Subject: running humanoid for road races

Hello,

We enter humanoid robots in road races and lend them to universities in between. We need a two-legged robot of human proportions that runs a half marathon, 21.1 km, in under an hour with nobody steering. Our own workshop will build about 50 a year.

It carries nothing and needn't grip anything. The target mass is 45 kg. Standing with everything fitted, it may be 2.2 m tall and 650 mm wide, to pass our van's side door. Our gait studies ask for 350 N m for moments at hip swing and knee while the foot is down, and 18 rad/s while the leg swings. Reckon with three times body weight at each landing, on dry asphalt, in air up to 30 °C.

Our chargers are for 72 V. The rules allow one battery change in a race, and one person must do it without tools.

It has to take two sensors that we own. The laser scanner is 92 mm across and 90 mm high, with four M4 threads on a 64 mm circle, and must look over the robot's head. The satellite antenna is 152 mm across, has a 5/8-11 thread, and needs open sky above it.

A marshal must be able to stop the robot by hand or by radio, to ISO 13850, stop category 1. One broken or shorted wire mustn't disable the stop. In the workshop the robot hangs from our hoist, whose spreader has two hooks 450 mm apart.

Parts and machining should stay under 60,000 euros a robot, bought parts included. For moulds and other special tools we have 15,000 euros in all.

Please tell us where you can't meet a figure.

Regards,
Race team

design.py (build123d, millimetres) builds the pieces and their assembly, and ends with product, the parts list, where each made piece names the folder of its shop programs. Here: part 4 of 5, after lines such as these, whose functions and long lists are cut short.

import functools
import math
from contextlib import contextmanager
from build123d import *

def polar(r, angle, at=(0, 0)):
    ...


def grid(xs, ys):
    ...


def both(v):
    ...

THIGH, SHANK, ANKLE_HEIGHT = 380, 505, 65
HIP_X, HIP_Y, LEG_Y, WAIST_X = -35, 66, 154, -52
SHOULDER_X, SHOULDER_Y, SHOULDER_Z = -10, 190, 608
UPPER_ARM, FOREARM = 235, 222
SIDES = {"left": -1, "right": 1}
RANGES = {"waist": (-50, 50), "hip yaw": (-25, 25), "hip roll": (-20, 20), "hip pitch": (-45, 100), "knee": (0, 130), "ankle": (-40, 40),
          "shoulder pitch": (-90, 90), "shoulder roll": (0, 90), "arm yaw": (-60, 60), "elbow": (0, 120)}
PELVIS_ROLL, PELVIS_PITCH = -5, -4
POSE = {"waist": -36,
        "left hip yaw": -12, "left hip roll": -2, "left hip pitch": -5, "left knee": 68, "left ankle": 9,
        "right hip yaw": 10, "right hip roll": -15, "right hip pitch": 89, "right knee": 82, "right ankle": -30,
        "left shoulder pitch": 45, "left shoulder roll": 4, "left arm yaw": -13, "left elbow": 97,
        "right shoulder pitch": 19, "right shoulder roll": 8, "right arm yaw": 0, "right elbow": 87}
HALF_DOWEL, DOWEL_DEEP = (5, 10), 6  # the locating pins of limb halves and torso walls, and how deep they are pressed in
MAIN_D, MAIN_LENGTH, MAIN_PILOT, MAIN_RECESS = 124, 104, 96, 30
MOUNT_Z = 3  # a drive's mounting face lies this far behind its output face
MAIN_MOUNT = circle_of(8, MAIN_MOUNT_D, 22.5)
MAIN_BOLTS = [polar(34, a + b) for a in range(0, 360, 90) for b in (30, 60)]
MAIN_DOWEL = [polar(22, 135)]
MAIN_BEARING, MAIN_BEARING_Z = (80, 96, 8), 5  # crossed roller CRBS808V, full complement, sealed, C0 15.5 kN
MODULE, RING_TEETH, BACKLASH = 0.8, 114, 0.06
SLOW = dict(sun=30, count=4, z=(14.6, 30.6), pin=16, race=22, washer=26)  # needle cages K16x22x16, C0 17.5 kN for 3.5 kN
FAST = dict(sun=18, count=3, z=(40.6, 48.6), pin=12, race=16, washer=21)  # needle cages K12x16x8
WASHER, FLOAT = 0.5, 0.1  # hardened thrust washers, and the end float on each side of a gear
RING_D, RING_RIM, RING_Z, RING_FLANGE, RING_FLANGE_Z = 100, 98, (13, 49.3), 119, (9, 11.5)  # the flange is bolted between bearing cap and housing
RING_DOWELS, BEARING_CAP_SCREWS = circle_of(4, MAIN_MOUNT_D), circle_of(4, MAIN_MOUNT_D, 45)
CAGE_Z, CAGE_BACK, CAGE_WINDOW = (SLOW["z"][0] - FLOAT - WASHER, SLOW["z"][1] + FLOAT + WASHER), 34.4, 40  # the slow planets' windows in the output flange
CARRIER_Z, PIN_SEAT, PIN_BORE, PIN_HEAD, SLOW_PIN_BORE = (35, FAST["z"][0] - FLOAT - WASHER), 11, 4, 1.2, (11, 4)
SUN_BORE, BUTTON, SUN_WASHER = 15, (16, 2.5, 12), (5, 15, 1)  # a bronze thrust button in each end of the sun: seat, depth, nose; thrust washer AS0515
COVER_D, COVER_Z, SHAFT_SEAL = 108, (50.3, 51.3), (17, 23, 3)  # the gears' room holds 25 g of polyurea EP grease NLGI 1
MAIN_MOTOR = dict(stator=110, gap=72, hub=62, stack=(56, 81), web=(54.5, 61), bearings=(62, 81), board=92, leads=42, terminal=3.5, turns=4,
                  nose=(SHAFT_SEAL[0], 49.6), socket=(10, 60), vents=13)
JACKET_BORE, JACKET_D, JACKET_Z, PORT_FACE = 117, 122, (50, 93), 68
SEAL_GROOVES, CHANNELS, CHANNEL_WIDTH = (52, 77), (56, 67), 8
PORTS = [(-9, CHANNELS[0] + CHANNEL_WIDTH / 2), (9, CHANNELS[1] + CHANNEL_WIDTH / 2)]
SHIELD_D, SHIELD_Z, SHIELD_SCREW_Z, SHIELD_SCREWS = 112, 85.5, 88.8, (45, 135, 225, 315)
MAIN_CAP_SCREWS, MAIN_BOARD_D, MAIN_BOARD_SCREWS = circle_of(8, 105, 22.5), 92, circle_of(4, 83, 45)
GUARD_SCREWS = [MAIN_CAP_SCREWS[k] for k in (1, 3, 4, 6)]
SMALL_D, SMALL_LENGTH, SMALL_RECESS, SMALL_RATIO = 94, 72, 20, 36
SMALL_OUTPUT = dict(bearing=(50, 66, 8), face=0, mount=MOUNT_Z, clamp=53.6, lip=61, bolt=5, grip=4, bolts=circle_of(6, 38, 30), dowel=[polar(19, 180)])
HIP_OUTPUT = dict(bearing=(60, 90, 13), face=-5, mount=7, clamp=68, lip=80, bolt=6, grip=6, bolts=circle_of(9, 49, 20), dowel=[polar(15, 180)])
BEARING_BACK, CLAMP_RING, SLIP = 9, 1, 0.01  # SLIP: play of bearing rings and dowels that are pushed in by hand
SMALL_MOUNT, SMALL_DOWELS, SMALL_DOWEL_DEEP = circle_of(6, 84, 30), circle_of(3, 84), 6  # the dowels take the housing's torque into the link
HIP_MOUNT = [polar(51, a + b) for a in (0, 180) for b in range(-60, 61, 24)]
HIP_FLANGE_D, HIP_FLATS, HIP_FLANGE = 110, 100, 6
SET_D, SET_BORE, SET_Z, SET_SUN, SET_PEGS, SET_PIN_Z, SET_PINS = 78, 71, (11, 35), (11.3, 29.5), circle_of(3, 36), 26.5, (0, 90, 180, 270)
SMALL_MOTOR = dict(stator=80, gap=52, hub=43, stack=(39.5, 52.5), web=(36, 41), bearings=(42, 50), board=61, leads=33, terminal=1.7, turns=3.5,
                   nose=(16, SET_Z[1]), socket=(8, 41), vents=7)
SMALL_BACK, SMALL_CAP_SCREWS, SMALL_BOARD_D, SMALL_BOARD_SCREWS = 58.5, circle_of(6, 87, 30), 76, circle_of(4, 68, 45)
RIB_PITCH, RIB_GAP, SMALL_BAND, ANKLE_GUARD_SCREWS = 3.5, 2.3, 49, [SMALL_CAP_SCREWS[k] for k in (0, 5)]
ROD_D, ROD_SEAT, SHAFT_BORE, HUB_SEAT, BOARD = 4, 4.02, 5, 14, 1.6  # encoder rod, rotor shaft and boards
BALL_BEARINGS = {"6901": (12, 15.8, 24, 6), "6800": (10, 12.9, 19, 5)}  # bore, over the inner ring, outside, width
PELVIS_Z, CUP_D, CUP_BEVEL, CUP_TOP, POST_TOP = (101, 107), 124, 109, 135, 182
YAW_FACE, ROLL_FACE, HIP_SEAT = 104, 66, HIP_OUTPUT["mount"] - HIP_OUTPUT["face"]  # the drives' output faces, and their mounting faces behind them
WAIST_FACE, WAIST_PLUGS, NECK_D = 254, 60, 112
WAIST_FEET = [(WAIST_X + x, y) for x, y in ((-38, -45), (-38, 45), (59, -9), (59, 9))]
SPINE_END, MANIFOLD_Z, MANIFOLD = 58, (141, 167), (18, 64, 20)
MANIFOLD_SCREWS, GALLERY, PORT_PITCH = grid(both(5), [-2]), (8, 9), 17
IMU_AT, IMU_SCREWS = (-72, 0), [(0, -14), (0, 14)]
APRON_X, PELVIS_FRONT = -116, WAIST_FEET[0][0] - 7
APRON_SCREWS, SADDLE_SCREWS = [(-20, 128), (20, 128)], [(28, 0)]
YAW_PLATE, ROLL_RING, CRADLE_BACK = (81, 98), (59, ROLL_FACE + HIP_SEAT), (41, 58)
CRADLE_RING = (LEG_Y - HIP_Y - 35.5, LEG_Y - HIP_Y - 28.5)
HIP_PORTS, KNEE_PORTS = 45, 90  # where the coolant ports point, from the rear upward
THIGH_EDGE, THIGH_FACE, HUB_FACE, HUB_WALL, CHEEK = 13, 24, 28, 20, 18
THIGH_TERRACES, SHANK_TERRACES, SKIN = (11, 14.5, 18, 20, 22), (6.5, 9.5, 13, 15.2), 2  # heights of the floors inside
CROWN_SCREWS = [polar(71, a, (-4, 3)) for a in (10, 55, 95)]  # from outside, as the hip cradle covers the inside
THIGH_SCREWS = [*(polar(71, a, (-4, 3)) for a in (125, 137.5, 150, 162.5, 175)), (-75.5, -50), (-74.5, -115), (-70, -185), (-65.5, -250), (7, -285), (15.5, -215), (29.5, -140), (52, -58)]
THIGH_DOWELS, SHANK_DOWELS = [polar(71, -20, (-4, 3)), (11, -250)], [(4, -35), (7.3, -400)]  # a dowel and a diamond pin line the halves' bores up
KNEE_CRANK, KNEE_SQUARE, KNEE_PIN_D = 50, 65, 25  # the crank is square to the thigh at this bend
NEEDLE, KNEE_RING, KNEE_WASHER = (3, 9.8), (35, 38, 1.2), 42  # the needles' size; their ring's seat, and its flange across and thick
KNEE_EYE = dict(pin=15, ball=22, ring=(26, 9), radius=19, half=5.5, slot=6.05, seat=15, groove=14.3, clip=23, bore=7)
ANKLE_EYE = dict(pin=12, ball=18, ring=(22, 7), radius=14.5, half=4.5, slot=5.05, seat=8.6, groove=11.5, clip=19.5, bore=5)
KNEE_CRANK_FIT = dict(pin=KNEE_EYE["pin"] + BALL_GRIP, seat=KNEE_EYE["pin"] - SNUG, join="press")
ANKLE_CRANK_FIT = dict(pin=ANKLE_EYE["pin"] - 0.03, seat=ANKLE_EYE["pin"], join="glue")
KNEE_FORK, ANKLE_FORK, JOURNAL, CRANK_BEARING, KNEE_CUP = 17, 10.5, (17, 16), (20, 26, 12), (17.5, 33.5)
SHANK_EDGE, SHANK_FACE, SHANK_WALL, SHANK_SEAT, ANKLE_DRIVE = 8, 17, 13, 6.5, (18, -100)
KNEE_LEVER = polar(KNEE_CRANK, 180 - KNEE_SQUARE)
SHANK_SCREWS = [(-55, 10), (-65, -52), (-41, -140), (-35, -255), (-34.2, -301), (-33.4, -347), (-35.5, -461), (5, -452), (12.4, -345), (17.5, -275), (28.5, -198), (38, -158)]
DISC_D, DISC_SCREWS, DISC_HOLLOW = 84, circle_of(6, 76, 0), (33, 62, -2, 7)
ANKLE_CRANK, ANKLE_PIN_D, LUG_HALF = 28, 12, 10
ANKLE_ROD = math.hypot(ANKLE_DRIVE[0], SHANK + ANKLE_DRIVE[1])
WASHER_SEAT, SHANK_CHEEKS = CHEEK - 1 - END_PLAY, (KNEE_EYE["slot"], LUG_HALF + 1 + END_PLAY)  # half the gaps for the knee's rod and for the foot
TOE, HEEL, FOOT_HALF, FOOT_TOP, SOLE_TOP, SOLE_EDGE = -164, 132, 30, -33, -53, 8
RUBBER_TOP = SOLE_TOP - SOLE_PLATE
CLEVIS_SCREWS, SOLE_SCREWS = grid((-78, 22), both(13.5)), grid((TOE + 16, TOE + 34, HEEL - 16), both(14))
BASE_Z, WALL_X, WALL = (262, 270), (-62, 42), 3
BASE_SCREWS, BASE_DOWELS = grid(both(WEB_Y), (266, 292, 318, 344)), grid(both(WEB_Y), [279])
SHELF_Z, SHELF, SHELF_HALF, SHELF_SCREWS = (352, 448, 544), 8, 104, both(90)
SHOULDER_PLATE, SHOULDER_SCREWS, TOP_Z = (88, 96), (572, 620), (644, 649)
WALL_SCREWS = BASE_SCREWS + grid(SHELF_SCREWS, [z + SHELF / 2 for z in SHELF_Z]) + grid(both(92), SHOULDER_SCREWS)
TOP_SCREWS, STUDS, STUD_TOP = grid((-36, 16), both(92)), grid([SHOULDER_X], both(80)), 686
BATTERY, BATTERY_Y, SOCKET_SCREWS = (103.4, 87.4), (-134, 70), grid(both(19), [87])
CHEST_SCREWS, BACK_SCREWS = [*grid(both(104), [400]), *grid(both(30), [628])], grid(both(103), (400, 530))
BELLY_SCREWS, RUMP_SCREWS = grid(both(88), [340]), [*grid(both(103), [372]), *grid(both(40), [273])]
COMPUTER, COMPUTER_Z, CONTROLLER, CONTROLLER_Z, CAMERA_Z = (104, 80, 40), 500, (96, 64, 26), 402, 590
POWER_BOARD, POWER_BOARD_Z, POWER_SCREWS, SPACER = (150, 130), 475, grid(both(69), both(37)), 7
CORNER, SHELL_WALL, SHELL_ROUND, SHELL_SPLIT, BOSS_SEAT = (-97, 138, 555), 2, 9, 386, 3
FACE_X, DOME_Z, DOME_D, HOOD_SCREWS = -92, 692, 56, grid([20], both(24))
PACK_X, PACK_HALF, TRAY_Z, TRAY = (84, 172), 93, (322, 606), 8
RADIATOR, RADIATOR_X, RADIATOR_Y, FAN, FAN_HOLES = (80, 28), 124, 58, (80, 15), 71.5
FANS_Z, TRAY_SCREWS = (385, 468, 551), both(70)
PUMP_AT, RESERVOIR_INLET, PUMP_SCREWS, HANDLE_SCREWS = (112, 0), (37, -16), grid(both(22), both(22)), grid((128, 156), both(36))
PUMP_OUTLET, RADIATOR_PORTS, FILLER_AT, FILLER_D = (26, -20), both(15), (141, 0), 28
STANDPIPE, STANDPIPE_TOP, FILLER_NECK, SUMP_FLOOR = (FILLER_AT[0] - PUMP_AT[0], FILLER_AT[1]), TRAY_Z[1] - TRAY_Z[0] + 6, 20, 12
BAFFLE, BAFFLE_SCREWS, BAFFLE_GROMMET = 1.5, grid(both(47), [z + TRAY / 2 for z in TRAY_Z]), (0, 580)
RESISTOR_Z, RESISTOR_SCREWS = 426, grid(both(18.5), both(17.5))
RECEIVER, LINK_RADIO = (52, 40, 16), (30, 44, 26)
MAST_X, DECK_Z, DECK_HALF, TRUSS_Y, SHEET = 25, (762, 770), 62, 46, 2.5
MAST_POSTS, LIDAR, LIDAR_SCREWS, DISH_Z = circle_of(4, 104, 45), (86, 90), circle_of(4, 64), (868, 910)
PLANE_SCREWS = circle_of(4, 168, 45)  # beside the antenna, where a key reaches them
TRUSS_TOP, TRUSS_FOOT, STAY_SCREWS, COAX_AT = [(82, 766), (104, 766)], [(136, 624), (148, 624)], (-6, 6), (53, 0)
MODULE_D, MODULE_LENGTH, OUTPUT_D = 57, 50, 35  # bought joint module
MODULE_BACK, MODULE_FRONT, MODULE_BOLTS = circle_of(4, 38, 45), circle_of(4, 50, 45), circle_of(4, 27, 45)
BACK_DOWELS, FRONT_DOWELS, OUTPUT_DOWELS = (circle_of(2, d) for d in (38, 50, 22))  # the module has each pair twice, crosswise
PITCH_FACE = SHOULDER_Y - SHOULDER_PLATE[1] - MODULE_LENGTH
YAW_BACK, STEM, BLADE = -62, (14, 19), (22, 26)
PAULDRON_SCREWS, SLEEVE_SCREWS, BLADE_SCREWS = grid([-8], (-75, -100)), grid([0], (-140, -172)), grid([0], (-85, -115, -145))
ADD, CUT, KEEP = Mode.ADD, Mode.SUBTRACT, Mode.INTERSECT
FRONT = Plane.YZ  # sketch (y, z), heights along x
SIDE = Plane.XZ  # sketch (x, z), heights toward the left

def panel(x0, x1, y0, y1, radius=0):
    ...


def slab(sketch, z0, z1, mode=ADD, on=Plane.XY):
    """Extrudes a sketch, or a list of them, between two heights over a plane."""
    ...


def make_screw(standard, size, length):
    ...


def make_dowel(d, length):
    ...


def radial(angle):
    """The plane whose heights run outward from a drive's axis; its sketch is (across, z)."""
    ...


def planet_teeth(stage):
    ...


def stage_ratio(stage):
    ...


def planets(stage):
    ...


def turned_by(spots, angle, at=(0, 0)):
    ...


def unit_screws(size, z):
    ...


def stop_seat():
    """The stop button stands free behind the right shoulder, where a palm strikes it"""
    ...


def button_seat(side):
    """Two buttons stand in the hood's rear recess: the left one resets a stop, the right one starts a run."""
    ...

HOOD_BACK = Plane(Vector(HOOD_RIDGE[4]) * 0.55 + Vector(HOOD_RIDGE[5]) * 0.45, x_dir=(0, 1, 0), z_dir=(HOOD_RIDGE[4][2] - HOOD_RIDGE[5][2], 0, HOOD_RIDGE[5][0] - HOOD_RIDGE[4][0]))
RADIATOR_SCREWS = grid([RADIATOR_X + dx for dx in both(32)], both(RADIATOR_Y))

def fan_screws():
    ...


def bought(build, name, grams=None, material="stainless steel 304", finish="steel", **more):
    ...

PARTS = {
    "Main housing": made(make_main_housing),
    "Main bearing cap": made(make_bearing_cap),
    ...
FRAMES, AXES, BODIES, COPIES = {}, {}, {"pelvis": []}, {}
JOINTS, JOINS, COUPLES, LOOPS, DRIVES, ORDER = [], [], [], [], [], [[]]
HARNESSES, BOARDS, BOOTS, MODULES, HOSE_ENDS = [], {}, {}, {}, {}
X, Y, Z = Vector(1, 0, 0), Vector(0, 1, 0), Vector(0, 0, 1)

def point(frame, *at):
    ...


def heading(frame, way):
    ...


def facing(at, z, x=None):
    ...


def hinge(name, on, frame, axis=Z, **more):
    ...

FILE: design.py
def skeleton():
    """Each driven axis: its name, the link that carries it, its place there and its direction."""
    yield "waist", "pelvis", (WAIST_X, 0, 0), Z
    for side, s in SIDES.items():
        leg = [("hip yaw", (0, s * HIP_Y, 0), -s * Z), ("hip roll", (0, 0, 0), s * X), ("hip pitch", (HIP_X, s * (LEG_Y - HIP_Y), 0), Y), ("knee", (0, 0, -THIGH), -Y), ("ankle", (0, 0, -SHANK), -Y)]
        arm = [("shoulder pitch", (SHOULDER_X, s * SHOULDER_Y, SHOULDER_Z), Y), ("shoulder roll", (0, 0, 0), s * X), ("arm yaw", (0, 0, 0), -s * Z), ("elbow", (0, 0, -UPPER_ARM), Y)]
        for on, limb in (("pelvis", leg), ("waist", arm)):
            for kind, at, axis in limb:
                yield f"{side} {kind}", on, at, axis
                on = f"{side} {kind}"


def stand(height):
    FRAMES["pelvis"] = Pos(0, 0, height) * Rot(0, 0, 90) * Rot(PELVIS_ROLL, PELVIS_PITCH, 0)
    for name, on, at, axis in skeleton():
        FRAMES[name], AXES[name] = FRAMES[on] * Location(at, axis, POSE[name]), (on, axis)
    return min(point(FRAMES["right ankle"], *polar(14 - SOLE_EDGE, a, (HEEL - 14, y)), SOLE_EDGE - ANKLE_HEIGHT).Z for y in both(FOOT_HALF - 14) for a in range(-90, 91, 10)) - SOLE_EDGE


def axis_joint(name, frame=None):
    on, axis = AXES[name]
    place = Pos((frame or FRAMES[name]).position - FRAMES[name].position) * FRAMES[name]
    hinge(name, on, place, axis, range=[end - POSE[name] for end in RANGES[name.removeprefix("left ").removeprefix("right ")]])


# ---------------------------------------------------------------- Fitting

def copy_of(piece, body, place, **joins):
    """Registers a copy; joins are given as press=other, glue=other and so on."""
    COPIES.setdefault(piece, []).append(place)
    name = f"{piece}-{len(COPIES[piece])}"
    BODIES.setdefault(body, []).append(name)
    JOINS.extend([name, other, how] for how, others in joins.items() for other in ([others] if isinstance(others, str) else others))
    return name


def step(names, frame, way=Z, travel=120):
    """A step of the order: the copies come from that way, or along a list of moves."""
    way_in = {"path": [heading(frame, move) for move in way]} if isinstance(way, list) else {"from": heading(frame, way), "travel": travel}
    ORDER[-1].append({"put": names, **(way_in if ORDER[-1] else {})})


def put(piece, body, place, way=Z, travel=120, **joins):
    name = copy_of(piece, body, place, **joins)
    step([name], place, way, travel)
    fit_mounts(name, body)
    return name


@contextmanager
def group(name, frame, way=Z, travel=120):
    """What is fitted inside is built aside, and goes in as one."""
    ORDER.append([])
    yield
    inside = ORDER.pop()
    ORDER[-1].append({"group": name, "steps": inside})
    step(["@" + name], frame, way, travel)


def screws(size, length, body, frame, spots, seat, way=1, on=Plane.XY, button=False, sunk_by=0):
    """Screws whose heads bear at a height over a plane, and look up (1) or down (-1) from it."""
    standard, piece = ("ISO7380", "Button screw") if button else ("ISO4762", "Cap screw")
    piece += f" M{size}x{length}"
    PARTS[piece] = bought(functools.partial(make_screw, standard, size, length), f"{standard} M{size}x{length}")
    places = [frame * on.location * facing((*p, seat), way * Z) for p in spots]
    step([copy_of(piece, body, place) for place in places], places[0], Z, length + sunk_by + 4)


def dowel(d, length, body, place, into, way=Z, join="press"):
    piece = f"Dowel {d}x{length}"
    PARTS[piece] = bought(functools.partial(make_dowel, d, length), f"ISO2338 {d}x{length}")
    return put(piece, body, place, way, length + 4, **{join: into})


def dowels(d, length, body, frame, spots, floor, into, way=1, on=Plane.XY, join="press"):
    """Dowels that stand on the floors of their holes, and point up (1) or down (-1) from there."""
    for p in spots:
        dowel(d, length, body, frame * on.location * facing((*p, floor), way * Z), into, join=join)


def locating_pins(body, face, spots, way, into):
    """A dowel and a diamond pin that point up (1) or down (-1) out of a face; the diamond's lands lie across the line between them."""
    (x0, y0), (x1, y1), floor = *spots, -way * DOWEL_DEEP
    dowels(*HALF_DOWEL, body, face, [(x0, y0)], floor, into, way)
    put("Diamond pin", body, face * facing((x1, y1, floor), way * Z, (x1 - x0, y1 - y0, 0)), Z, HALF_DOWEL[1] + 4, press=into)


def module_dowels(*where):
    """Pushed into an arm module by hand with retaining compound, so that no press force passes its bearing."""
    dowels(3, 8, *where, join="glue")


def bearing(piece, place, fixed, moving, seat, way=Z):
    outer, inner = copy_of(f"{piece} outer", fixed, place, press=seat), copy_of(f"{piece} inner", moving, place)
    step([outer, inner], place, way)
    return inner


def drive_frames(name, at, clock):
    """The output's angle in its housing, and 1 if the drive's z runs with the joint's axis."""
    return math.degrees(math.atan2(clock.dot(heading(at, Y)), clock.dot(heading(at, X)))), round(heading(at, Z).dot(heading(FRAMES[name], AXES[name][1])))


def fit_motor(size, motor, name, fixed, moving, at, spin, housing, flange, sun_piece, board_screws):
    """Stator, rotor with the first sun and its end shield, both encoder magnets and the driver board."""
    rotor = f"{name} rotor"
    stator = put(f"{size} stator", fixed, at, glue=housing)
    with group(f"{name} rotor set", at):
        shaft = put(f"{size} rotor shaft", rotor, spin)
        sun = put(sun_piece, rotor, spin, -Z, press=shaft)
        hub = put(f"{size} rotor hub", rotor, spin, press=shaft)
        magnets = put(f"{size} rotor", rotor, spin, glue=hub)
        for number, z in zip(BALL_BEARINGS, motor["bearings"]):
            rings = [copy_of(f"Bearing {number} outer", fixed, at * Pos(0, 0, z)), copy_of(f"Bearing {number} inner", rotor, at * Pos(0, 0, z), press=shaft)]
            step(rings, at)
        shield = put(f"{size} end shield", fixed, at, glue=rings[0])
        carrier = put("Encoder hub", rotor, at * Pos(0, 0, motor["board"] - 6), glue=shaft)
        put("Rotor encoder magnet", rotor, at * Pos(0, 0, motor["board"] - 5), glue=carrier)
    rod = put(f"{size} encoder rod", moving, at, glue=flange)
    put("Output encoder magnet", moving, at * Pos(0, 0, motor["board"] - 4), glue=rod)
    if size == "Main":
        put("Gap pad", fixed, at, glue=shield)
    BOARDS[name] = put(f"{size} driver board", fixed, at * Pos(0, 0, motor["board"]), solder=stator), at
    screws(3, 6, fixed, at, board_screws, motor["board"] + BOARD, button=True)
    return stator, magnets, sun


def fitting(kind, body, place):
    mouth, way = ((15, 0, 11), X) if kind == "Elbow" else ((0, 0, 15), Z)
    return {"on": put(f"{kind} fitting", body, place, Z, 20), "by": "fitting", "at": point(place, *mouth), "out": heading(place, way)}


def planet_sets(kind, stage, name, body, at, angle, sign):
    """For each planet of a carrier that stands at that angle to the ring: its joint, its pin's frame, and its own."""
    ratio = -RING_TEETH / planet_teeth(stage)
    for k in range(stage["count"]):
        planet, turned = f"{name} {kind} planet {k + 1}", angle + 360 * k / stage["count"]
        place = at * Rot(0, 0, turned) * Pos(*planets(stage)[0])
        hinge(planet, body, place * Pos(0, 0, sum(stage["z"]) / 2), sign * Z)
        yield planet, place, place * Rot(0, 0, 180 / planet_teeth(stage) + turned * ratio)


def fit_cage(name, moving, at, angle, sign):
    """The output flange with its planets. Each slides into its window with needles and washers, and its pin is pressed through."""
    flange, wheels = put("Main flange", moving, at * Rot(0, 0, angle)), {}
    put("Sun thrust washer", moving, at * Pos(0, 0, CAGE_Z[0] - SUN_WASHER[2]), Z, 30)
    for planet, place, spun in planet_sets("slow", SLOW, name, moving, at, angle, sign):
        with group(planet, place, X, 40):
            wheels[planet] = put("Slow planet gear", planet, spun)
            put("Slow needle cage", moving, place, Z, 20)
            put("Slow planet washer", moving, place * Pos(0, 0, CAGE_Z[0]), -Z, 5)
            put("Slow planet washer", moving, place * Pos(0, 0, CAGE_Z[1] - WASHER), Z, 5)
        put("Slow planet pin", moving, place, -Z, 40, press=flange)
    return flange, wheels


def fit_first_carrier(name, middle, at, angle, sign):
    """The slow sun with its thrust buttons, the carrier on its spline, and the fast planets."""
    sun, wheels = put("Sun gear", middle, at * Rot(0, 0, angle)), {}
    for z, way in ((SLOW["z"][0], -Z), (CARRIER_Z[1], Z)):
        put("Thrust button", middle, at * facing((0, 0, z), way), Z, 10, press=sun)
    carrier = put("Planet carrier", middle, at * Rot(0, 0, angle), glue=sun)  # the spline carries the torque
    for planet, place, spun in planet_sets("fast", FAST, name, middle, at, angle, sign):
        put("Fast planet washer", middle, place * Pos(0, 0, CARRIER_Z[1]), Z, 5)
        wheels[planet] = put("Fast planet gear", planet, spun)
        put("Needle cage", middle, place, Z, 20)
        put("Fast planet pin", middle, place, press=carrier)
    return sun, wheels


def couple_stage(stage, carrier, wheels, ring_gear, follower, sun):
    """The planets roll in the ring as their carrier turns, and the sun follows the first of them."""
    ratio, (planet, wheel) = -RING_TEETH / planet_teeth(stage), next(iter(wheels.items()))
    COUPLES.extend({"follows": joint, "drive": carrier, "ratio": ratio, "between": [copy, ring_gear]} for joint, copy in wheels.items())
    COUPLES.append({"follows": follower, "drive": planet, "ratio": stage_ratio(stage) / ratio, "between": [sun, wheel]})


def main_drive(name, fixed, moving, at, clock, plugs, hose_way, way_in):
    """A liquid-cooled 35.2:1 drive. at: its frame, x toward the ports; clock: the flange's x; plugs: their angle from the ports."""
    (angle, sign), back, middle = drive_frames(name, at, clock), at * Rot(0, 0, plugs), f"{name} carrier"
    with group(f"{name} drive", at, way_in):
        housing = put("Main housing", fixed, at)
        ring_gear = put("Ring gear", fixed, at, -Z)
        inner = bearing("Main bearing", at * Pos(0, 0, MAIN_BEARING_Z), fixed, moving, ring_gear, -Z)
        presser = put("Main bearing cap", fixed, at, -Z)
        dowels(5, 14, fixed, at, RING_DOWELS, RING_FLANGE_Z[1], presser, -1)
        screws(3, 12, fixed, at, BEARING_CAP_SCREWS, MOUNT_Z + 3.2, -1)
        with group(f"{name} cage", at):
            flange, slow = fit_cage(name, moving, at, angle, sign)
        JOINS.append([flange, inner, "press"])
        put("Main clamp ring", moving, at, -Z)
        dowel(5, 16, moving, at * Rot(0, 0, angle) * Pos(*MAIN_DOWEL[0], -5), flange, -Z)
        hinge(middle, fixed, at * Pos(0, 0, SLOW["z"][1]), sign * Z)
        with group(f"{name} first carrier", at):
            sun, fast = fit_first_carrier(name, middle, at, stage_ratio(SLOW) * angle, sign)
        with group(f"{name} gear cover", at):
            cover = put("Gear cover", fixed, at)
            put("Shaft seal", fixed, at * Pos(0, 0, COVER_Z[0] + 0.5), Z, 10, press=cover)
        JOINS.append([cover, housing, "glue"])
        hinge(f"{name} rotor", fixed, at * Pos(0, 0, MAIN_MOTOR["bearings"][0]), sign * Z)
        spin = at * Rot(0, 0, stage_ratio(SLOW) * stage_ratio(FAST) * angle)
        stator, rotor, pinion = fit_motor("Main", MAIN_MOTOR, name, fixed, moving, back, spin, housing, flange, "Pinion shaft", MAIN_BOARD_SCREWS)
        for z in SEAL_GROOVES:
            put("Jacket O-ring", fixed, at * Pos(0, 0, z + 1))
        put("Cooling jacket", fixed, at)
        for a in SHIELD_SCREWS:
            screws(3, 10, fixed, at, [(0, SHIELD_SCREW_Z)], JACKET_D / 2, on=radial(a), button=True)
        BOOTS[name] = "Main plug boot", fixed, back, put("Main cap", fixed, back)
        screws(3, 10, fixed, back, [p for p in MAIN_CAP_SCREWS if "hip" in name or p not in GUARD_SCREWS], MAIN_MOTOR["board"] + 4)
        for line, p in sorted(zip(("supply", "return"), PORTS), key=lambda port: -port[1][0] * hose_way.Y):
            HOSE_ENDS[name, line] = fitting("Elbow", fixed, at * facing((PORT_FACE, *p), X, hose_way))
    couple_stage(SLOW, moving, slow, ring_gear, middle, sun)
    couple_stage(FAST, middle, fast, ring_gear, f"{name} rotor", pinion)
    DRIVES.append({"joint": name, "by": [stator, rotor], "rated": 146, "peak": 400, "speed": 1150, "brake": False})


def small_drive(name, fixed, moving, face, clock, speed, plugs=0):
    """An air-cooled 36:1 drive. face: its output face; clock: the flange's x; plugs: their angle from the housing's x."""
    kind, output = ("Hip", HIP_OUTPUT) if "hip" in name else ("Small", SMALL_OUTPUT)
    (angle, sign), at = drive_frames(name, face, clock), face * Pos(0, 0, -output["face"])
    out, back, rotor = at * Rot(0, 0, angle), at * Rot(0, 0, plugs), f"{name} rotor"
    hinge(rotor, fixed, at * Pos(0, 0, SMALL_MOTOR["bearings"][0]), sign * Z)
    with group(f"{name} drive", at):
        housing = put(f"{kind} housing", fixed, at)
        inner = bearing(f"{kind} bearing", face * Pos(0, 0, CLAMP_RING), fixed, moving, housing, -Z)
        flange = put(f"{kind} flange", moving, out, press=inner)
        put(f"{kind} clamp ring", moving, face, -Z)
        dowel(4, 12, moving, out * Pos(*output["dowel"][0], output["face"] - 3.5), flange, -Z)
        gears = [copy_of("Reducer ring", fixed, at, glue=housing), copy_of("Reducer carrier", moving, out, glue=flange)]
        step(gears, at)
        for a in SET_PINS:
            dowel(5, 10, fixed, at * radial(a).location * Pos(0, SET_PIN_Z, SET_D / 2 - 2.7), housing)
        if kind == "Small":
            dowels(5, 10, fixed, at, SMALL_DOWELS, MOUNT_Z + SMALL_DOWEL_DEEP, housing, -1)
        stator, magnets, sun = fit_motor("Small", SMALL_MOTOR, name, fixed, moving, back, at, housing, flange, "Reducer sun", SMALL_BOARD_SCREWS)
        BOOTS[name] = "Small plug boot", fixed, back, put("Small cap", fixed, back)
        screws(3, 12, fixed, at, [p for p in SMALL_CAP_SCREWS if "ankle" not in name or p not in ANKLE_GUARD_SCREWS], SMALL_MOTOR["board"] + 4)
    if kind == "Hip":
        screws(4, 14, fixed, at, HIP_MOUNT, output["mount"] + HIP_FLANGE, sunk_by=SMALL_LENGTH - 13)
    COUPLES.append({"follows": rotor, "drive": moving, "ratio": SMALL_RATIO, "between": [sun, gears[1]], "unit": True})
    DRIVES.append({"joint": name, "by": [stator, magnets], "rated": 47, "peak": 150, "speed": speed, "brake": False})


def fit_boot(name, way=Z):
    piece, body, place, cap = BOOTS.pop(name)
    put(piece, body, place, way, 20, glue=cap)


def arm_module(name, at, way):
    axis_joint(name, at)
    halves = [copy_of("Module case", AXES[name][0], at), copy_of("Module output", name, at * Rot(0, 0, drive_frames(name, at, X)[1] * POSE[name]))]
    step(halves, at, way, 60)
    MODULES[name] = halves[0]
    DRIVES.append({"joint": name, "by": halves, "rated": 9, "peak": 30, "speed": 690 if "pitch" in name else 570, "brake": False})
    return halves


def fit_pelvis():
    frame = FRAMES["pelvis"]
    put("Pelvis", "pelvis", frame)
    put("Inertial sensor", "pelvis", frame * Pos(*IMU_AT, PELVIS_Z[1]))
    screws(3, 8, "pelvis", frame * Pos(*IMU_AT), IMU_SCREWS, PELVIS_Z[1] + 3)
    for side, s in SIDES.items():
        name, at = f"{side} hip yaw", frame * Pos(0, s * HIP_Y, YAW_FACE)
        axis_joint(name, at)
        small_drive(name, "pelvis", name, at, heading(FRAMES[name], X), 570)
    neck = frame * Pos(WAIST_X, 0)
    at = neck * facing((0, 0, WAIST_FACE), -Z, (*polar(1, WAIST_PLUGS), 0))
    axis_joint("waist", at)
    with group("waist unit", frame):
        put("Waist housing", "pelvis", neck)
        small_drive("waist", "pelvis", "waist", at, heading(FRAMES["waist"], (*polar(1, 60), 0)), 340)
        screws(4, 12, "pelvis", neck, SMALL_MOUNT, WAIST_FACE + 2, button=True)
        fit_boot("waist")
    screws(5, 16, "pelvis", frame, WAIST_FEET, POST_TOP + 5)
    for line, z in zip(("return", "supply"), MANIFOLD_Z):
        block = frame * Pos(SPINE_END, 0, z)
        put("Manifold", "pelvis", block, X)
        screws(4, 16, "pelvis", block, MANIFOLD_SCREWS, 9, on=FRONT)
        ports = {"main": ("Straight", facing((MANIFOLD[0], 0, GALLERY[1]), X, Z))}
        for side, s in SIDES.items():
            ports[f"{side} hip pitch"] = "Straight", facing((MANIFOLD[0], s * PORT_PITCH, GALLERY[1]), X, Z)
            ports[f"{side} knee"] = "Elbow", facing((GALLERY[0], s * MANIFOLD[1] / 2, GALLERY[1]), s * Y, X)
        for name, (kind, place) in ports.items():
            HOSE_ENDS[line, name] = fitting(kind, "pelvis", block * place)


def fit_hip(side, s):
    yaw, roll, pitch = (f"{side} hip {axis}" for axis in ("yaw", "roll", "pitch"))
    frame, cradle = FRAMES[yaw], FRAMES[roll] * Rot(90 + 90 * s, 0, 0)
    put("Yaw bracket", yaw, frame, -Z)
    screws(6, 18, yaw, frame, HIP_OUTPUT["bolts"], YAW_FACE - HIP_OUTPUT["grip"], -1, sunk_by=17)
    at = frame * facing((ROLL_FACE, 0, 0), X, Z)
    axis_joint(roll, at)
    small_drive(roll, yaw, roll, at, heading(cradle, Z), 570, -60 * s)
    put("Hip cradle", roll, cradle, -X)
    screws(6, 18, roll, cradle, turned_by(HIP_OUTPUT["bolts"], 90), ROLL_FACE - HIP_OUTPUT["grip"], -1, FRONT, sunk_by=19)
    x, z = polar(1, HIP_PORTS)
    at = FRAMES[roll] * facing((HIP_X, s * (CRADLE_RING[0] + MOUNT_Z), 0), -s * Y, (x, 0, z))
    axis_joint(pitch, at)
    main_drive(pitch, roll, pitch, at, heading(FRAMES[pitch], X if s > 0 else -Z), -90 * s, -Z, [(0, 0, 9), (-150 * x, 150 * s * z, 0)])
    screws(5, 20, roll, cradle, turned_by(MAIN_MOUNT, 0, (HIP_X, 0)), CRADLE_RING[1] - 3, on=SIDE, button=True)


def fit_linkage(joint, link, crank_at, lever, length, lean, kind, fork, fit, bolt, aside=0):
    """A crank on a drive's flange with its rod; the rod's far eye closes a parallelogram with the joint. Gives the ball in that eye."""
    crank, rod, pin_at = f"{joint} crank", f"{joint} rod", crank_at * Pos(lever, 0)
    rod_at = Pos(pin_at.position - FRAMES[link].position) * FRAMES[link] * SIDE.location * Rot(0, 0, -lean)
    hinge(rod, crank, rod_at)
    with group(crank + " with ring", crank_at, -Z):
        arm = put(f"{kind} crank", crank, crank_at)
        put("Crank inner ring", crank, crank_at * facing((0, 0, -fork), -Z), Z, 20, press=arm)
    screws(*bolt[:2], crank, crank_at, *bolt[2:], -1, sunk_by=20)
    with group(rod + " with bearings", rod_at, [(aside, -4, 0), (0, -38, 0), (0, 0, -60 * heading(rod_at, Z).dot(heading(crank_at, Z)))]):
        bar = put(f"{kind} rod", rod, rod_at)
        near, far = (bearing(f"{kind} rod bearing", rod_at * Pos(0, y), rod, body, bar) for y, body in ((0, crank), (-length, joint)))
    put(f"{kind} crank pin", crank, pin_at, -Z, **{fit["join"]: [arm, near]})
    LOOPS.append({"between": [rod, joint], "at": point(rod_at, 0, -length), "axis": heading(rod_at, Z)})
    return far


def fit_rod_pin(kind, eye, body, place, into):
    pin = put(f"{kind} rod pin", body, place, Z, 40, press=into)
    put(f"{kind} circlip", body, place * facing((0, 0, -eye["seat"]), -Z), Z, 6, snap=pin)


def fit_pivot(kind, body, frame, half, s, size):
    outward = frame * facing((0, 0, 0), -s * Z)
    put(f"{kind} pin", body, outward, Z, 60)
    put(f"{kind} pin cap", body, outward * facing((0, 0, -half), -Z), Z, 20)
    screws(size, 12, body, outward, [(0, 0)], -half - 2.5, -1, button=True)

def fit_leg(side, s):
    hand, thigh, knee, ankle = side.title(), f"{side} hip pitch", f"{side} knee", f"{side} ankle"
    upper, lower, foot = FRAMES[thigh] * SIDE.location, FRAMES[knee] * SIDE.location, FRAMES[ankle]
    with group(f"{side} thigh inner half", upper, -s * Z):
        shell = put(f"{hand} thigh inner", thigh, upper)
        put("Knee crank bearing", thigh, upper * facing((0, 0, 0), s * Z), -Z, 40, press=shell)
        locating_pins(thigh, upper, THIGH_DOWELS, -s, shell)
    screws(6, 18, thigh, upper, MAIN_BOLTS, s * (LEG_Y - HIP_Y - CRADLE_RING[0] - MOUNT_Z - 6), -s)
    axis_joint(knee)
    axis_joint(ankle)
    with group(f"{side} thigh outer half", upper, -s * Z):
        put(f"{hand} thigh outer", thigh, upper)
        at = upper * facing((0, 0, -s * (HUB_FACE - MOUNT_Z)), -s * Z, (*polar(1, KNEE_PORTS), 0))
        crank_at = upper * facing((0, 0, 0), -s * Z, (*polar(1, 180 - KNEE_SQUARE + POSE[knee]), 0))
        hinge(f"{knee} crank", thigh, at, -s * Z)
        main_drive(knee, thigh, f"{knee} crank", at, heading(crank_at, X), 90 * s, s * Y, Z)
        screws(5, 20, thigh, at, MAIN_MOUNT, MOUNT_Z - 5, -1, button=True)
        knee_ball = fit_linkage(knee, thigh, crank_at, KNEE_CRANK, THIGH, 0, "Knee", KNEE_FORK, KNEE_CRANK_FIT, (6, 18, MAIN_BOLTS, HUB_FACE - MOUNT_Z - 6))
    for p in THIGH_SCREWS:
        screws(4, 20, thigh, upper, [p], s * THIGH_EDGE, s, sunk_by=HUB_FACE - THIGH_EDGE)
    screws(4, 20, thigh, upper, CROWN_SCREWS, -s * THIGH_EDGE, -s, sunk_by=HUB_FACE - THIGH_EDGE)
    with group(f"{side} lower leg", upper, -Y, 80):
        inner = put(f"{hand} shank inner", knee, lower)
        locating_pins(knee, lower, SHANK_DOWELS, -s, inner)
        at = lower * facing((*ANKLE_DRIVE, s * (SHANK_FACE - MOUNT_Z)), s * Z, Y)
        crank_at = lower * facing((*ANKLE_DRIVE, 0), s * Z, (*polar(1, 180 + POSE[ankle]), 0))
        hinge(f"{ankle} crank", knee, at, s * Z)
        small_drive(ankle, knee, f"{ankle} crank", at, heading(crank_at, X), 520)
        screws(4, 12, knee, at, SMALL_MOUNT, MOUNT_Z - 4, -1, button=True)
        ankle_ball = fit_linkage(ankle, knee, crank_at, ANKLE_CRANK, ANKLE_ROD, math.degrees(math.asin(ANKLE_DRIVE[0] / ANKLE_ROD)), "Ankle", ANKLE_FORK, ANKLE_CRANK_FIT,
                                 (5, 14, SMALL_OUTPUT["bolts"], SHANK_FACE - MOUNT_Z - 4), -2.5 * s)
        outer = put(f"{hand} shank outer", knee, lower, -s * Z)
        screws(4, 12, knee, lower, SHANK_SCREWS, s * SHANK_SEAT, s)  # class 12.9: their grip on the seam carries the shank's twist
        cover = lower * facing((*ANKLE_DRIVE, -s * SHANK_FACE), -s * Z, X)
        with group(f"{side} shank disc", cover):
            lid = put("Shank disc", knee, cover)
            put("Crank needle bearing", knee, cover * Pos(0, 0, -2), -Z, 20, press=lid)
        screws(3, 8, knee, cover, DISC_SCREWS, 4)
        for half, way in ((inner, s), (outer, -s)):
            cheek = lower * facing((0, 0, 0), way * Z)
            put("Knee bearing ring", knee, cheek, Z, 20, press=half)
            put("Knee needle bearing", knee, cheek * Pos(0, 0, WASHER_SEAT - NEEDLE[1] - FLOAT / 2), Z, 20)
            put("Knee thrust washer", knee, cheek * Pos(0, 0, WASHER_SEAT), Z, 20)
        with group(f"{side} foot", lower, -Y, 60):
            plate = put("Foot plate", ankle, foot)
            clevis = put("Foot clevis", ankle, foot)
            screws(3, 12, ankle, foot, CLEVIS_SCREWS, FOOT_TOP + 4)
            backing = put("Sole plate", ankle, foot * Pos(0, 0, RUBBER_TOP), -Z, glue=plate)
            put("Sole", ankle, foot, -Z, glue=backing)
            step([copy_of("Sole sleeve", ankle, foot * Pos(*p, RUBBER_TOP - 4)) for p in SOLE_SCREWS], foot, -Z, 20)
            screws(3, 12, ankle, foot, SOLE_SCREWS, RUBBER_TOP - 4, -1, button=True)
            for way in (-1, 1):
                put("Ankle bush", ankle, foot * facing((0, 0, 0), way * Y), Z, 30, press=clevis)
        fit_rod_pin("Ankle", ANKLE_EYE, ankle, foot * facing((-ANKLE_CRANK, 0, 0), s * Y), [clevis, ankle_ball])
        fit_pivot("Ankle", knee, lower * Pos(0, -SHANK), SHANK_FACE, s, 5)
    fit_pivot("Knee", thigh, upper * Pos(0, -THIGH), THIGH_FACE - 1, s, 6)
    fit_rod_pin("Knee", KNEE_EYE, knee, lower * facing((*KNEE_LEVER, 0), -s * Z), [inner, outer, knee_ball])


def fit_torso():
    frame, front, rear = FRAMES["waist"], WALL_X[0] - WALL, WALL_X[1] + WALL
    fit = lambda piece, place=Location(), way=Z, travel=120, **joins: put(piece, "waist", frame * place, way, travel, **joins)
    fix = lambda size, length, *where, **more: screws(size, length, "waist", frame, *where, **more)
    with group("torso base with dowels", frame):
        base = fit("Torso base")
        for x, way in zip(WALL_X, (-1, 1)):
            locating_pins("waist", frame * FRONT.offset(x).location, BASE_DOWELS, way, base)
    fix(5, 14, SMALL_OUTPUT["bolts"], WAIST_FACE + 4)
    fit("Rear wall", FRONT.offset(WALL_X[1]).location)
    for z in SHELF_Z:
        fit("Battery shelf", Pos(0, 0, z), -X)
        if z != SHELF_Z[-1]:
            fit("Battery socket", Pos(SHOULDER_X, 0, z + SHELF))
            fix(3, 10, turned_by(SOCKET_SCREWS, 0, (SHOULDER_X, 0)), z + SHELF + 3)
    mount("low shelf", "Battery shelf-1", "waist", (SHOULDER_X, 0, SHELF_Z[0]), -Z, X, 3)
    mount("top shelf", "Battery shelf-3", "waist", (SHOULDER_X, 0, SHELF_Z[2] + SHELF), Z, X, 2)
    for side, s in SIDES.items():
        plate = facing((SHOULDER_X, s * SHOULDER_PLATE[0], SHOULDER_Z), s * Y, -s * X)
        with group(f"{side} shoulder", frame, -X):
            fit("Shoulder plate", plate)
            at = frame * facing((SHOULDER_X, s * (SHOULDER_Y - PITCH_FACE), SHOULDER_Z), -s * Y, -Z)
            case, _ = arm_module(f"{side} shoulder pitch", at, -Z)
            module_dowels("waist", at, turned_by(BACK_DOWELS, 90), MODULE_LENGTH - 5, case)
            screws(3, 8, "waist", at, MODULE_BACK, MODULE_LENGTH + 3)
    fix(4, 10, WALL_SCREWS, rear, 1, FRONT, button=True)
    board = frame * FRONT.offset(rear + SPACER).location * Pos(0, POWER_BOARD_Z)
    step([copy_of("Board spacer", "waist", board * Pos(*p, -SPACER)) for p in POWER_SCREWS], board)
    put("Power board", "waist", board)
    screws(3, 12, "waist", board, POWER_SCREWS, BOARD, button=True)
    with group("front wall with computers", frame, -X):
        fit("Front wall", FRONT.offset(front).location)
        for piece, z, spots in (("Navigation computer", COMPUTER_Z, unit_screws(COMPUTER, COMPUTER_Z)), ("Motion controller", CONTROLLER_Z, unit_screws(CONTROLLER, CONTROLLER_Z)),
                                ("Chest camera", CAMERA_Z, grid(both(10), [CAMERA_Z]))):
            fit(piece, facing((front, 0, z), -X, -Y))
            fix(3, 8, spots, WALL_X[0], 1, FRONT, button=True)
    fix(4, 10, WALL_SCREWS, front, -1, FRONT, button=True)
    with group("top plate with dome", frame):
        fit("Top plate")
        for p in STUDS:
            fit("Mast stud", Pos(*p, TOP_Z[1]))
        fix(6, 12, STUDS, TOP_Z[0], -1, button=True)
        fit("Dome bracket", Pos(-31, 0, TOP_Z[1]) * Rot(0, 0, 180))
        fix(3, 8, grid([-46], both(16)), TOP_Z[1] + SHEET)
        dome = fit("Dome sensor", facing((-31 - SHEET, 0, DOME_Z), -X, -Y))
        fix(3, 8, grid(both(15), [DOME_Z]), -31, 1, FRONT)
    fix(4, 12, TOP_SCREWS, TOP_Z[1], button=True)
    fit("Rump shell", way=X)
    fix(3, 6, RUMP_SCREWS, rear + BOSS_SEAT, 1, FRONT)
    with group("cooling pack", frame, X):
        fit("Lower tray", Pos(0, 0, TRAY_Z[0]))
        sump = Pos(*PUMP_AT, TRAY_Z[0] + TRAY)
        with group("reservoir with inserts", frame):
            tank = fit("Reservoir", sump)
            for p in PUMP_SCREWS:
                fit("Pump insert", sump * facing((*p, 0), -Z), Z, 12, press=tank)
            fit("Port insert", sump * Pos(*RESERVOIR_INLET), -Z, 12, glue=tank)
            fit("Filler plug", sump * Pos(*STANDPIPE, STANDPIPE_TOP), Z, 20, press=tank)
        HOSE_ENDS["reservoir"] = fitting("Straight", "waist", frame * sump * facing((*RESERVOIR_INLET, 0), -Z, X))
        fit("Pump", Pos(*PUMP_AT, TRAY_Z[0]), -Z)
        fix(3, 20, turned_by(PUMP_SCREWS, 0, PUMP_AT), TRAY_Z[0] - 4, -1)
        HOSE_ENDS["pump"] = fitting("Straight", "waist", frame * Pos(*PUMP_AT, TRAY_Z[0]) * facing((PUMP_OUTLET[0], 0, PUMP_OUTLET[1]), X, Z))
        fit("Pump guard", Pos(*PUMP_AT, TRAY_Z[0]), -Z)
        fix(3, 10, grid([PUMP_AT[0]], both(36)), TRAY_Z[0] - 3, -1)
        for side, s in SIDES.items():
            core = Pos(RADIATOR_X, s * RADIATOR_Y) * Rot(0, 0, 90 + 90 * s)
            radiator = fit("Radiator", core)
            for port, x in zip(("outlet", "inlet"), RADIATOR_PORTS):
                HOSE_ENDS[side, port] = fitting("Straight", "waist", frame * core * facing((x, 0, TRAY_Z[0] + TRAY), -Z, X))
            for z in FANS_Z[1:]:
                mount((side, z), radiator, "waist", (RADIATOR_X - RADIATOR[0] / 2, s * (RADIATOR_Y + 7), z), -X, Z, 1.5)
            for z in FANS_Z:
                fit("Fan", core * SIDE.location * Pos(0, z, RADIATOR[1] / 2))
            screws(3, 20, "waist", frame * core, fan_screws(), RADIATOR[1] / 2 + FAN[1], on=SIDE, button=True)
        fix(4, 16, RADIATOR_SCREWS, TRAY_Z[0], -1, button=True)
        fit("Upper tray", Pos(0, 0, TRAY_Z[1]))
        fix(4, 12, RADIATOR_SCREWS, TRAY_Z[1] + TRAY - 3, button=True)
        baffle = FRONT.offset(PACK_X[0] - BAFFLE).location
        with group("baffle with resistor", frame, -X):
            fit("Air baffle", baffle)
            fit("Grommet", baffle * Pos(*BAFFLE_GROMMET), Z, 10)
            fit("Brake resistor", baffle * Pos(0, RESISTOR_Z, BAFFLE))
            screws(3, 6, "waist", frame * baffle * Pos(0, RESISTOR_Z), RESISTOR_SCREWS, 0, -1, button=True)
        screws(3, 8, "waist", frame * baffle, BAFFLE_SCREWS, 0, -1, button=True)
    fix(4, 10, grid(TRAY_SCREWS, [z + TRAY / 2 for z in TRAY_Z]), WALL_X[1], -1, FRONT, button=True)
    return dome


def fit_covers(dome):
    frame, front, rear = FRAMES["waist"], WALL_X[0] - WALL, WALL_X[1] + WALL
    fit = lambda piece, place=Location(), way=Z, travel=120, **joins: put(piece, "waist", frame * place, way, travel, **joins)
    fix = lambda size, length, *where, **more: screws(size, length, "waist", frame, *where, **more)
    for name in list(BOOTS):
        fit_boot(name, X if "yaw" in name or "pitch" in name else Z)
    for side in SIDES:
        thigh, (_, back) = f"{side} hip pitch", BOARDS[f"{side} knee"]
        put(f"{side.title()} drive guard", thigh, back)
        screws(3, 20, thigh, back, GUARD_SCREWS, MAIN_LENGTH + 2)
        shank, (_, back) = f"{side} knee", BOARDS[f"{side} ankle"]
        put("Ankle guard", shank, back, Z, 40)
        screws(3, 20, shank, back, ANKLE_GUARD_SCREWS, SMALL_LENGTH + 2)
    put("Pelvis apron", "pelvis", FRAMES["pelvis"], -X, 80)
    screws(3, 8, "pelvis", FRAMES["pelvis"], APRON_SCREWS, PELVIS_FRONT - 3, -1, FRONT)
    fit("Belly shell", way=-X)
    fix(3, 6, BELLY_SCREWS, front - BOSS_SEAT, -1, FRONT)
    with group("chest", frame, -X):
        left = fit("Left chest shell")
        for side, half in zip(SIDES, (left, fit("Right chest shell", way=Y, glue=left))):
            fit(f"{side.title()} eye lens", way=-X, glue=half)
    fix(3, 6, CHEST_SCREWS, front - BOSS_SEAT, -1, FRONT)
    for side, s in SIDES.items():
        with group(f"{side} back shell with buttons", frame, [25 * X, 200 * s * Y]):
            fit(f"{side.title()} back shell")
            for piece, seat, wall in [("Push button", button_seat(s), SHELL_WALL)] + [("Stop button", stop_seat(), 4)] * (s > 0):
                fit(piece, seat.location, Z, 30)
                fit(f"{piece} nut", seat.location * facing((0, 0, -wall), -Z), Z, 25)
    fix(3, 6, BACK_SCREWS, rear + BOSS_SEAT, 1, FRONT)
    fit("Face plate", way=-X, glue=dome)  # adhesive tape
    hood = fit("Hood")
    fix(3, 8, HOOD_SCREWS, TOP_Z[1] + 3)
    fit("Stop receiver", HOOD_BACK.location, glue=hood)  # adhesive foam tape
    fit("Backpack case", way=X)
    fix(3, 10, grid(both(20), [z + TRAY / 2 for z in TRAY_Z]), PACK_X[1], 1, FRONT, button=True)
    fit("Carrying handle")
    fix(4, 16, HANDLE_SCREWS, TRAY_Z[1] + TRAY + 8)
    for s, (x, y) in zip((-1, 1), STUDS):
        fit("Mast stay", Pos(x, s * DECK_HALF, STUD_TOP) * Rot(0, 0, 90 * s))
        fit("Lifting eye", Pos(x, y, STUD_TOP + SHEET), Z, 15)
    with group("mast head", frame):
        fit("Mast deck")
        fit("Mast lidar", Pos(MAST_X, 0, DECK_Z[1]))
        legs = turned_by(MAST_POSTS, 0, (MAST_X, 0))
        for p in legs:
            fit("Mast post", Pos(*p, DECK_Z[1]))
        fix(4, 10, legs + turned_by(LIDAR_SCREWS, 0, (MAST_X, 0)), DECK_Z[0] + 4.5, -1)
        dish = fit("Antenna dish", Pos(MAST_X, 0, DISH_Z[0]))
        fit("Link radio", facing((MAST_X + 74, 0, DISH_Z[0]), -Z, X), X, glue=dish)  # adhesive foam tape
        fix(4, 12, legs, DISH_Z[0] + 4, button=True)
        with group("antenna on its ground plane", frame):
            fit("Ground plane", Pos(MAST_X, 0, DISH_Z[1]))
            fit("Grommet", Pos(MAST_X, 0, DISH_Z[1]) * Pos(*COAX_AT), Z, 10)
            fit("Antenna", Pos(MAST_X, 0, DISH_Z[1] + 1.5))
            fit("Antenna bolt", facing((MAST_X, 0, DISH_Z[1]), -Z))
        rim = turned_by(PLANE_SCREWS, 0, (MAST_X, 0))
        fix(4, 50, rim, DISH_Z[1] + 1.5)
        for p in rim:
            fit("Lock nut M4", facing((*p, DISH_Z[0]), -Z), Z, 12)
    for s in (-1, 1):
        fix(3, 8, [(SHOULDER_X + dx, DECK_Z[0] + 4) for dx in STAY_SCREWS], s * (DECK_HALF + SHEET), s, SIDE, button=True)
        fit("Mast truss", SIDE.offset(s * (TRUSS_Y + SHEET / 2) - SHEET / 2).location, s * Z, 10)
        fix(3, 8, TRUSS_TOP + TRUSS_FOOT, s * (TRUSS_Y + SHEET), s, SIDE, button=True)


def fit_arm(side, s):
    pitch, roll, yaw, elbow = (f"{side} {axis}" for axis in ("shoulder pitch", "shoulder roll", "arm yaw", "elbow"))
    half, outward = MODULE_LENGTH / 2, Rot(0, 0, 90 - 90 * s)
    saddle, upper, lower, fore = FRAMES[pitch] * Rot(90 - 90 * s, 0, 0), FRAMES[roll], FRAMES[yaw] * outward, FRAMES[elbow] * outward
    put("Shoulder bracket", pitch, saddle, Y)
    module_dowels(pitch, saddle, OUTPUT_DOWELS, PITCH_FACE + 5, MODULES[pitch].replace("case", "output"), -1, SIDE)
    screws(3, 10, pitch, saddle, MODULE_BOLTS, PITCH_FACE - 4, -1, SIDE)
    case, roll_output = arm_module(roll, FRAMES[pitch] * facing((-half, 0, 0), X, -Z), -Z)
    module_dowels(pitch, saddle, turned_by(BACK_DOWELS, 90), half - 5, case, 1, FRONT)
    screws(3, 10, pitch, saddle, MODULE_BACK, half + 4, 1, FRONT, button=True)
    with group(f"{side} upper arm", upper, -X, 80):
        put("Upper arm", roll, upper)
        case, yaw_output = arm_module(yaw, upper * Pos(0, 0, YAW_BACK - MODULE_LENGTH), -Z)
        module_dowels(roll, upper, BACK_DOWELS, YAW_BACK - 5, case)
        screws(3, 10, roll, upper, MODULE_BACK, YAW_BACK + 4, button=True)
    module_dowels(roll, upper, OUTPUT_DOWELS, 5 - half, roll_output, -1, FRONT)
    screws(3, 10, roll, upper, MODULE_BOLTS, -half - 4, -1, FRONT)
    put(f"{side.title()} pauldron", roll, upper, -Z, 220)
    screws(3, 6, roll, upper, [(s * y, z) for y, z in PAULDRON_SCREWS], -half - 11, -1, FRONT, button=True)
    module_dowels(yaw, lower, OUTPUT_DOWELS, YAW_BACK - MODULE_LENGTH + 5, yaw_output, -1)
    with group(f"{side} elbow bracket", lower, -Z):
        put("Elbow bracket", yaw, lower)
        put(f"{side.title()} arm cover", yaw, FRAMES[yaw], -X)
        screws(3, 8, yaw, FRAMES[yaw], SLEEVE_SCREWS, -5, -1, FRONT, button=True)
    screws(3, 10, yaw, lower, MODULE_BOLTS, YAW_BACK - MODULE_LENGTH - 5, -1)
    at = lower * facing((0, STEM[0] + 1, -UPPER_ARM), -Y, Z)
    case, elbow_output = arm_module(elbow, at, [(0, 0, 3), (-70, 0, 0)])
    module_dowels(yaw, at, turned_by(FRONT_DOWELS, 90), 6, case, -1)
    screws(3, 10, yaw, at, MODULE_FRONT, -4, -1, button=True)
    put("Forearm blade", elbow, fore, Y)
    module_dowels(elbow, fore, OUTPUT_DOWELS, 4 - STEM[0], elbow_output, -1, SIDE)
    screws(3, 10, elbow, fore, MODULE_BOLTS, -5 - STEM[0], -1, SIDE)
    cover = put("Forearm cover", elbow, fore, -Z, 200)
    screws(3, 6, elbow, fore, BLADE_SCREWS, -BLADE[1] - 2, -1, SIDE, button=True)
    put("Arm tip", elbow, fore, -Z, 20, glue=cover)


# ---------------------------------------------------------------- Wiring and hoses

PLUG_SIZES = {"JST GH 4": (6.4, 4.4, 3), "JST GH 6": (8.9, 4.4, 3), "JST PHD 2x4": (10, 5.2, 4.5), "Micro-Fit 2x1": (4.1, 7.1, 6), "Micro-Fit 2x7": (22.1, 7.1, 6), "SMA": (6.4, 6.4, 3)}
SOCKETS = {  # in the unit's own frame: plug, mouth, way out, row
    "Navigation computer": {"supply": ("Micro-Fit 2x1", (42, 40, 16), Y, X), "dome": ("JST GH 6", (28, 40, 16), Y, X), "camera": ("JST GH 4", (10, 40, 16), Y, X),
                            "lidar": ("JST GH 6", (-18, 40, 16), Y, X), "radio": ("JST GH 4", (-29, 40, 16), Y, X), "antenna": ("SMA", (-42, 40, 19), Y, X),
                            "link": ("JST GH 4", (-52, -20, 12), -X, Y)},
    "Motion controller": {"hub": ("Micro-Fit 2x7", (22, -32, 12), -Y, X), "link": ("JST GH 4", (-48, 12, 12), -X, Y)},
    "Chest camera": {"camera": ("JST GH 4", (0, -14.5, 20), -Y, X)},
    "Dome sensor": {"dome": ("JST GH 6", (0, 16, 0), -Z, X)},
    "Mast lidar": {"lidar": ("JST GH 6", (16, 0, 0), -Z, Y)},
    "Link radio": {"radio": ("JST GH 4", (0, 12, LINK_RADIO[2]), Z, Y)},
    "Antenna": {"antenna": ("SMA", (*COAX_AT, 5.3), -Z, X)},
    "Stop receiver": {"stop": ("JST GH 6", (-14, -RECEIVER[1] / 2, 8), -Y, X)},
    "Inertial sensor": {"bus": ("JST GH 4", (0, 0, 13), Z, Y)},
    "Module case": {"bus": ("JST PHD 2x4", (0, 8.3, MODULE_LENGTH), Z, X)},
}
MOUNTS = {  # in the link's frame, for the right side: foot, way up, the cable's way, the cable's radius
    "Rear wall": {name: ((WALL_X[1] + WALL, y, 357), X, Z, 3 if name in ("controller", "pump") else 6) for name, y in (("left leg", -45), ("controller", -20), ("pump", 0), ("pelvis", 20), ("right leg", 45))},
    "Pump guard": {"left leg": ((96, -30, 292), -Y, X, 6), "right leg": ((96, 30, 292), Y, X, 6), "pelvis": ((96, 20, 280), -Z, X, 6)},
    "Pelvis saddle": {side: ((*polar(68, 26 * s, (0, s * HIP_Y)), 165), (*polar(1, 26 * s), 0), Z, 6) for side, s in SIDES.items()},
    "Yaw bracket": {"tail": ((114, 0, YAW_PLATE[0] + 3), Z, (1, 1, 0), 3)},
    "Hip cradle": {"hip": ((52, 47, -27), -Z, X, 6)},
    "thigh outer": {"hub": ((25, THIGH_FACE, -67), Y, (2, 0, 1), 3), "upper": ((-24, THIGH_TERRACES[-1], -128), -Y, Z, 3)},
    "thigh inner": {"lower": ((-25, -THIGH_TERRACES[-1], -234), Y, Z, 3), "knee": ((-27, -THIGH_FACE, -304), -Y, Z, 3)},
    "shank inner": {"knee": ((-10, -SHANK_FACE, -40), -Y, X, 3)},
    "Shoulder bracket": {"back": ((MODULE_LENGTH / 2 + 4, -19, 23), X, Y, 2)},
    "Top plate": {"dome": ((-34, 0, TOP_Z[0]), -Z, X, 1.5)},
    "Air baffle": {"brake": ((PACK_X[0], 0, 520), X, Z, 3), "stop": ((PACK_X[0] - BAFFLE, 0, 601), -X, Y, 2)},
    "Mast deck": {"mast": ((106, 20.5, sum(DECK_Z) / 2), -X, Z, 3)},
}
TIES, LOOMS_AFTER, PELVIS_DRIVES = {}, "@cooling pack", ("right hip roll", "right hip yaw", "waist", "left hip yaw", "left hip roll")


def with_sockets(piece):
    with BuildPart() as part:
        add(PARTS[piece][0]())
        for plug, mouth, way, row in SOCKETS[piece].values():
            long, wide, deep = PLUG_SIZES[plug]
            slab(panel(*both(long / 2), *both(wide / 2)), -deep, 1, CUT, Plane(mouth, row, way))
    return part.part


def handed(body, v):
    v = Vector(v)
    return Vector(v.X, -v.Y, v.Z) if body.startswith("left") else v


def mount(key, on, body, foot, up, along, radius):
    place = FRAMES[body] * facing(*(handed(body, v) for v in (foot, up, along)))
    TIES[key] = {"tie": put("Tie mount", body, place, Z, 5, glue=on), "at": point(place, 0, 0, 3.8 + radius), "along": heading(place, X)}


def fit_mounts(copy, body):
    for piece in (piece for piece in MOUNTS if piece in copy):
        for key, where in MOUNTS[piece].items():
            mount((body, piece, key), copy, body, *where)


def place_of(copy):
    piece, number = copy.rsplit("-", 1)
    return COPIES[piece][int(number) - 1]


def end(copy, by, at, out, row=None, **more):
    place = place_of(copy)
    return {"on": copy, "by": by, "at": point(place, *at), "out": heading(place, out), **({"row": heading(place, row)} if row else {}), **more}


def socket(copy, key, **more):
    return end(copy, *SOCKETS[copy.rsplit("-", 1)[0]][key], **more)


def hub(ref, **more):
    return {"board": "Power board-1", "ref": ref, **more}


def shut_in(tie):
    """A tie that is closed while there is still room for a hand."""
    return {**tie, "after": tie["tie"]}


def driver(key, joint, early=False):
    """early: its plugs go in through the cap's notch before the drive is mounted; the order names the board's step for this"""
    board = {"board": BOARDS[joint][0], **({"after": BOARDS[joint][0]} if early else {})}
    return {key: {**board, "ref": "J1"}, f"{key} can": {**board, "ref": "J2"}}


def led(body, *points, s=1):
    """Where the fitter leads a run, in a link's frame."""
    return [point(FRAMES[body], *handed(body, (x, s * y, z))) for x, y, z in points]


def breakout(body, at, along, s=1):
    return {"body": body, "at": led(body, at, s=s)[0], "along": heading(FRAMES[body], handed(body, along))}


def feed(net, plus, minus, size, amps):
    return [[net, *plus, f"{size} red silicone", amps], ["GND", *minus, f"{size} black silicone", amps]]


def power(net, a, b, size, amps):
    return feed(net, (f"{a}.2", f"{b}.2"), (f"{a}.1", f"{b}.1"), size, amps)


def pair(net, high, low):
    return [[net + "H", *high, "AWG26 yellow silicone", 0.05], [net + "L", *low, "AWG26 green silicone", 0.05]]


def can_chain(*stations):
    """A twisted pair from the hub through each driver, in on pins 1 and 2 and out on 4 and 3."""
    return [w for a, b in zip(stations, stations[1:]) for w in pair("CAN", (f"{a} can.{1 if a == 'hub' else 4}", f"{b} can.1"), (f"{a} can.{2 if a == 'hub' else 3}", f"{b} can.2"))]


def from_hub(wires, **names):
    """Gives the wires that start on the power board their nets' names there."""
    return [[f"{names[net]}>{net}" if a.startswith("hub") and net in names else net, a, *rest] for net, a, *rest in wires]


def braid(*via):
    return {"via": list(via), "cover": "braid"}


def twisted(*via):
    return {"via": list(via), "cover": "twisted"}


def harness(name, after, ends, holds, runs, wires=(), cables=()):
    HARNESSES.append({"name": name, **({"after": after} if after else {}), "ends": ends, "holds": holds, "runs": runs, "wires": list(wires), "cables": list(cables)})


def wire_leg(side, s):
    """Hip, knee and ankle each have their own pair. The ankle's goes on from a plug beside the knee drive."""
    roll, thigh, shank, tag = f"{side} hip roll", f"{side} hip pitch", f"{side} knee", side[0].upper() + "L"
    torso, pelvis = functools.partial(led, "waist", s=s), functools.partial(led, "pelvis", s=s)
    inline = lambda way, other: {"body": thigh, "by": "Mini-Fit 2x2", "at": led(thigh, (60, 50, -42))[0], "out": heading(FRAMES[thigh], handed(thigh, way * Vector(1, 1, 1).normalized())),
                                 "row": heading(FRAMES[thigh], (1, 0, -1)), "mates": f"{side.title()} {other}.inline"}
    harness(f"{side.title()} leg", LOOMS_AFTER,
            {"hub": hub(f"J{4 + s}"), "hub can": hub(f"J{5 + s}", out=heading(FRAMES["waist"], -Z)), **driver("hip", thigh, True), **driver("knee", shank), "inline": inline(1, "ankle")},
            {"wall": TIES["waist", "Rear wall", f"{side} leg"], "guard": shut_in(TIES["waist", "Pump guard", f"{side} leg"]), "saddle": TIES["pelvis", "Pelvis saddle", side],
             "cradle": TIES[roll, "Hip cradle", "hip"], "jacket": TIES[shank]},
            [["hub", 41, "wall"], twisted("hub can", 68, "wall"), braid("wall", 100, *torso((60, 41, 305)), "guard"),
             braid("guard", 300, *torso((160, 50, 290)), *pelvis((110, 100, 260), (68, 98, 215)), "saddle"),
             braid("saddle", 305, *pelvis((85, 110, 105)), *led(roll, (125, 65, 40), (115, 55, -30)), "cradle"),
             ["cradle", 155, *led(roll, (28, 25, -58), (32, -25, -72)), "hip"], twisted("cradle", 155, *led(roll, (28, 25, -58), (28, -25, -68)), "hip can"),
             braid("cradle", 330, *led(roll, (110, 60, -45), (135, 100, -50)), *led(thigh, (110, 42, 0)), "jacket"),
             ["jacket", 95, *led(thigh, (96, 114, 0)), "knee"], twisted("jacket", 75, *led(thigh, (80, 112, 0)), "knee can"), ["jacket", 62, "inline"]],
            from_hub(feed("VBUS", ("hub.3", "hip.2"), ("hub.1", "hip.1"), "AWG12", 16), VBUS=f"V{tag}HIP") + from_hub(feed("VBUS", ("hub.4", "knee.2"), ("hub.2", "knee.1"), "AWG12", 16), VBUS=f"V{tag}KNEE")
            + from_hub(feed("VBUS", ("hub can.4", "inline.4"), ("hub can.3", "inline.3"), "AWG16", 8) + can_chain("hub", "hip", "knee")
                       + pair("CAN", ("knee can.4", "inline.1"), ("knee can.3", "inline.2")), VBUS=f"V{tag}ANKLE", CANH=tag + "H", CANL=tag + "L"))
    # This one is tied into the thigh before its halves are shut; the order lays it with the others
    harness(f"{side.title()} ankle", LOOMS_AFTER, {"inline": inline(-1, "leg"), **driver("ankle", f"{side} ankle")},
            {"rim": TIES[thigh, "thigh outer", "hub"], "upper": shut_in(TIES[thigh, "thigh outer", "upper"]), "lower": shut_in(TIES[thigh, "thigh inner", "lower"]),
             "cheek": TIES[thigh, "thigh inner", "knee"], "shin": TIES[shank, "shank inner", "knee"], "fork": breakout(shank, (18, -48, -44), Y)},
            [["inline", 42, "rim"], braid("rim", 100, *led(thigh, (-20, 29, -84)), "upper"), braid("upper", 140, *led(thigh, (0, 10, -165), (2, -10, -195)), "lower"), braid("lower", 75, "cheek"),
             braid("cheek", 165, *led(thigh, (-40, -40, -350)), *led(shank, (-50, -35, -15)), "shin"), braid("shin", 42, "fork"), ["fork", 41, "ankle"], twisted("fork", 45, "ankle can")],
            feed("VBUS", ("inline.4", "ankle.2"), ("inline.3", "ankle.1"), "AWG16", 8) + pair("CAN", ("inline.1", "ankle can.1"), ("inline.2", "ankle can.2")))
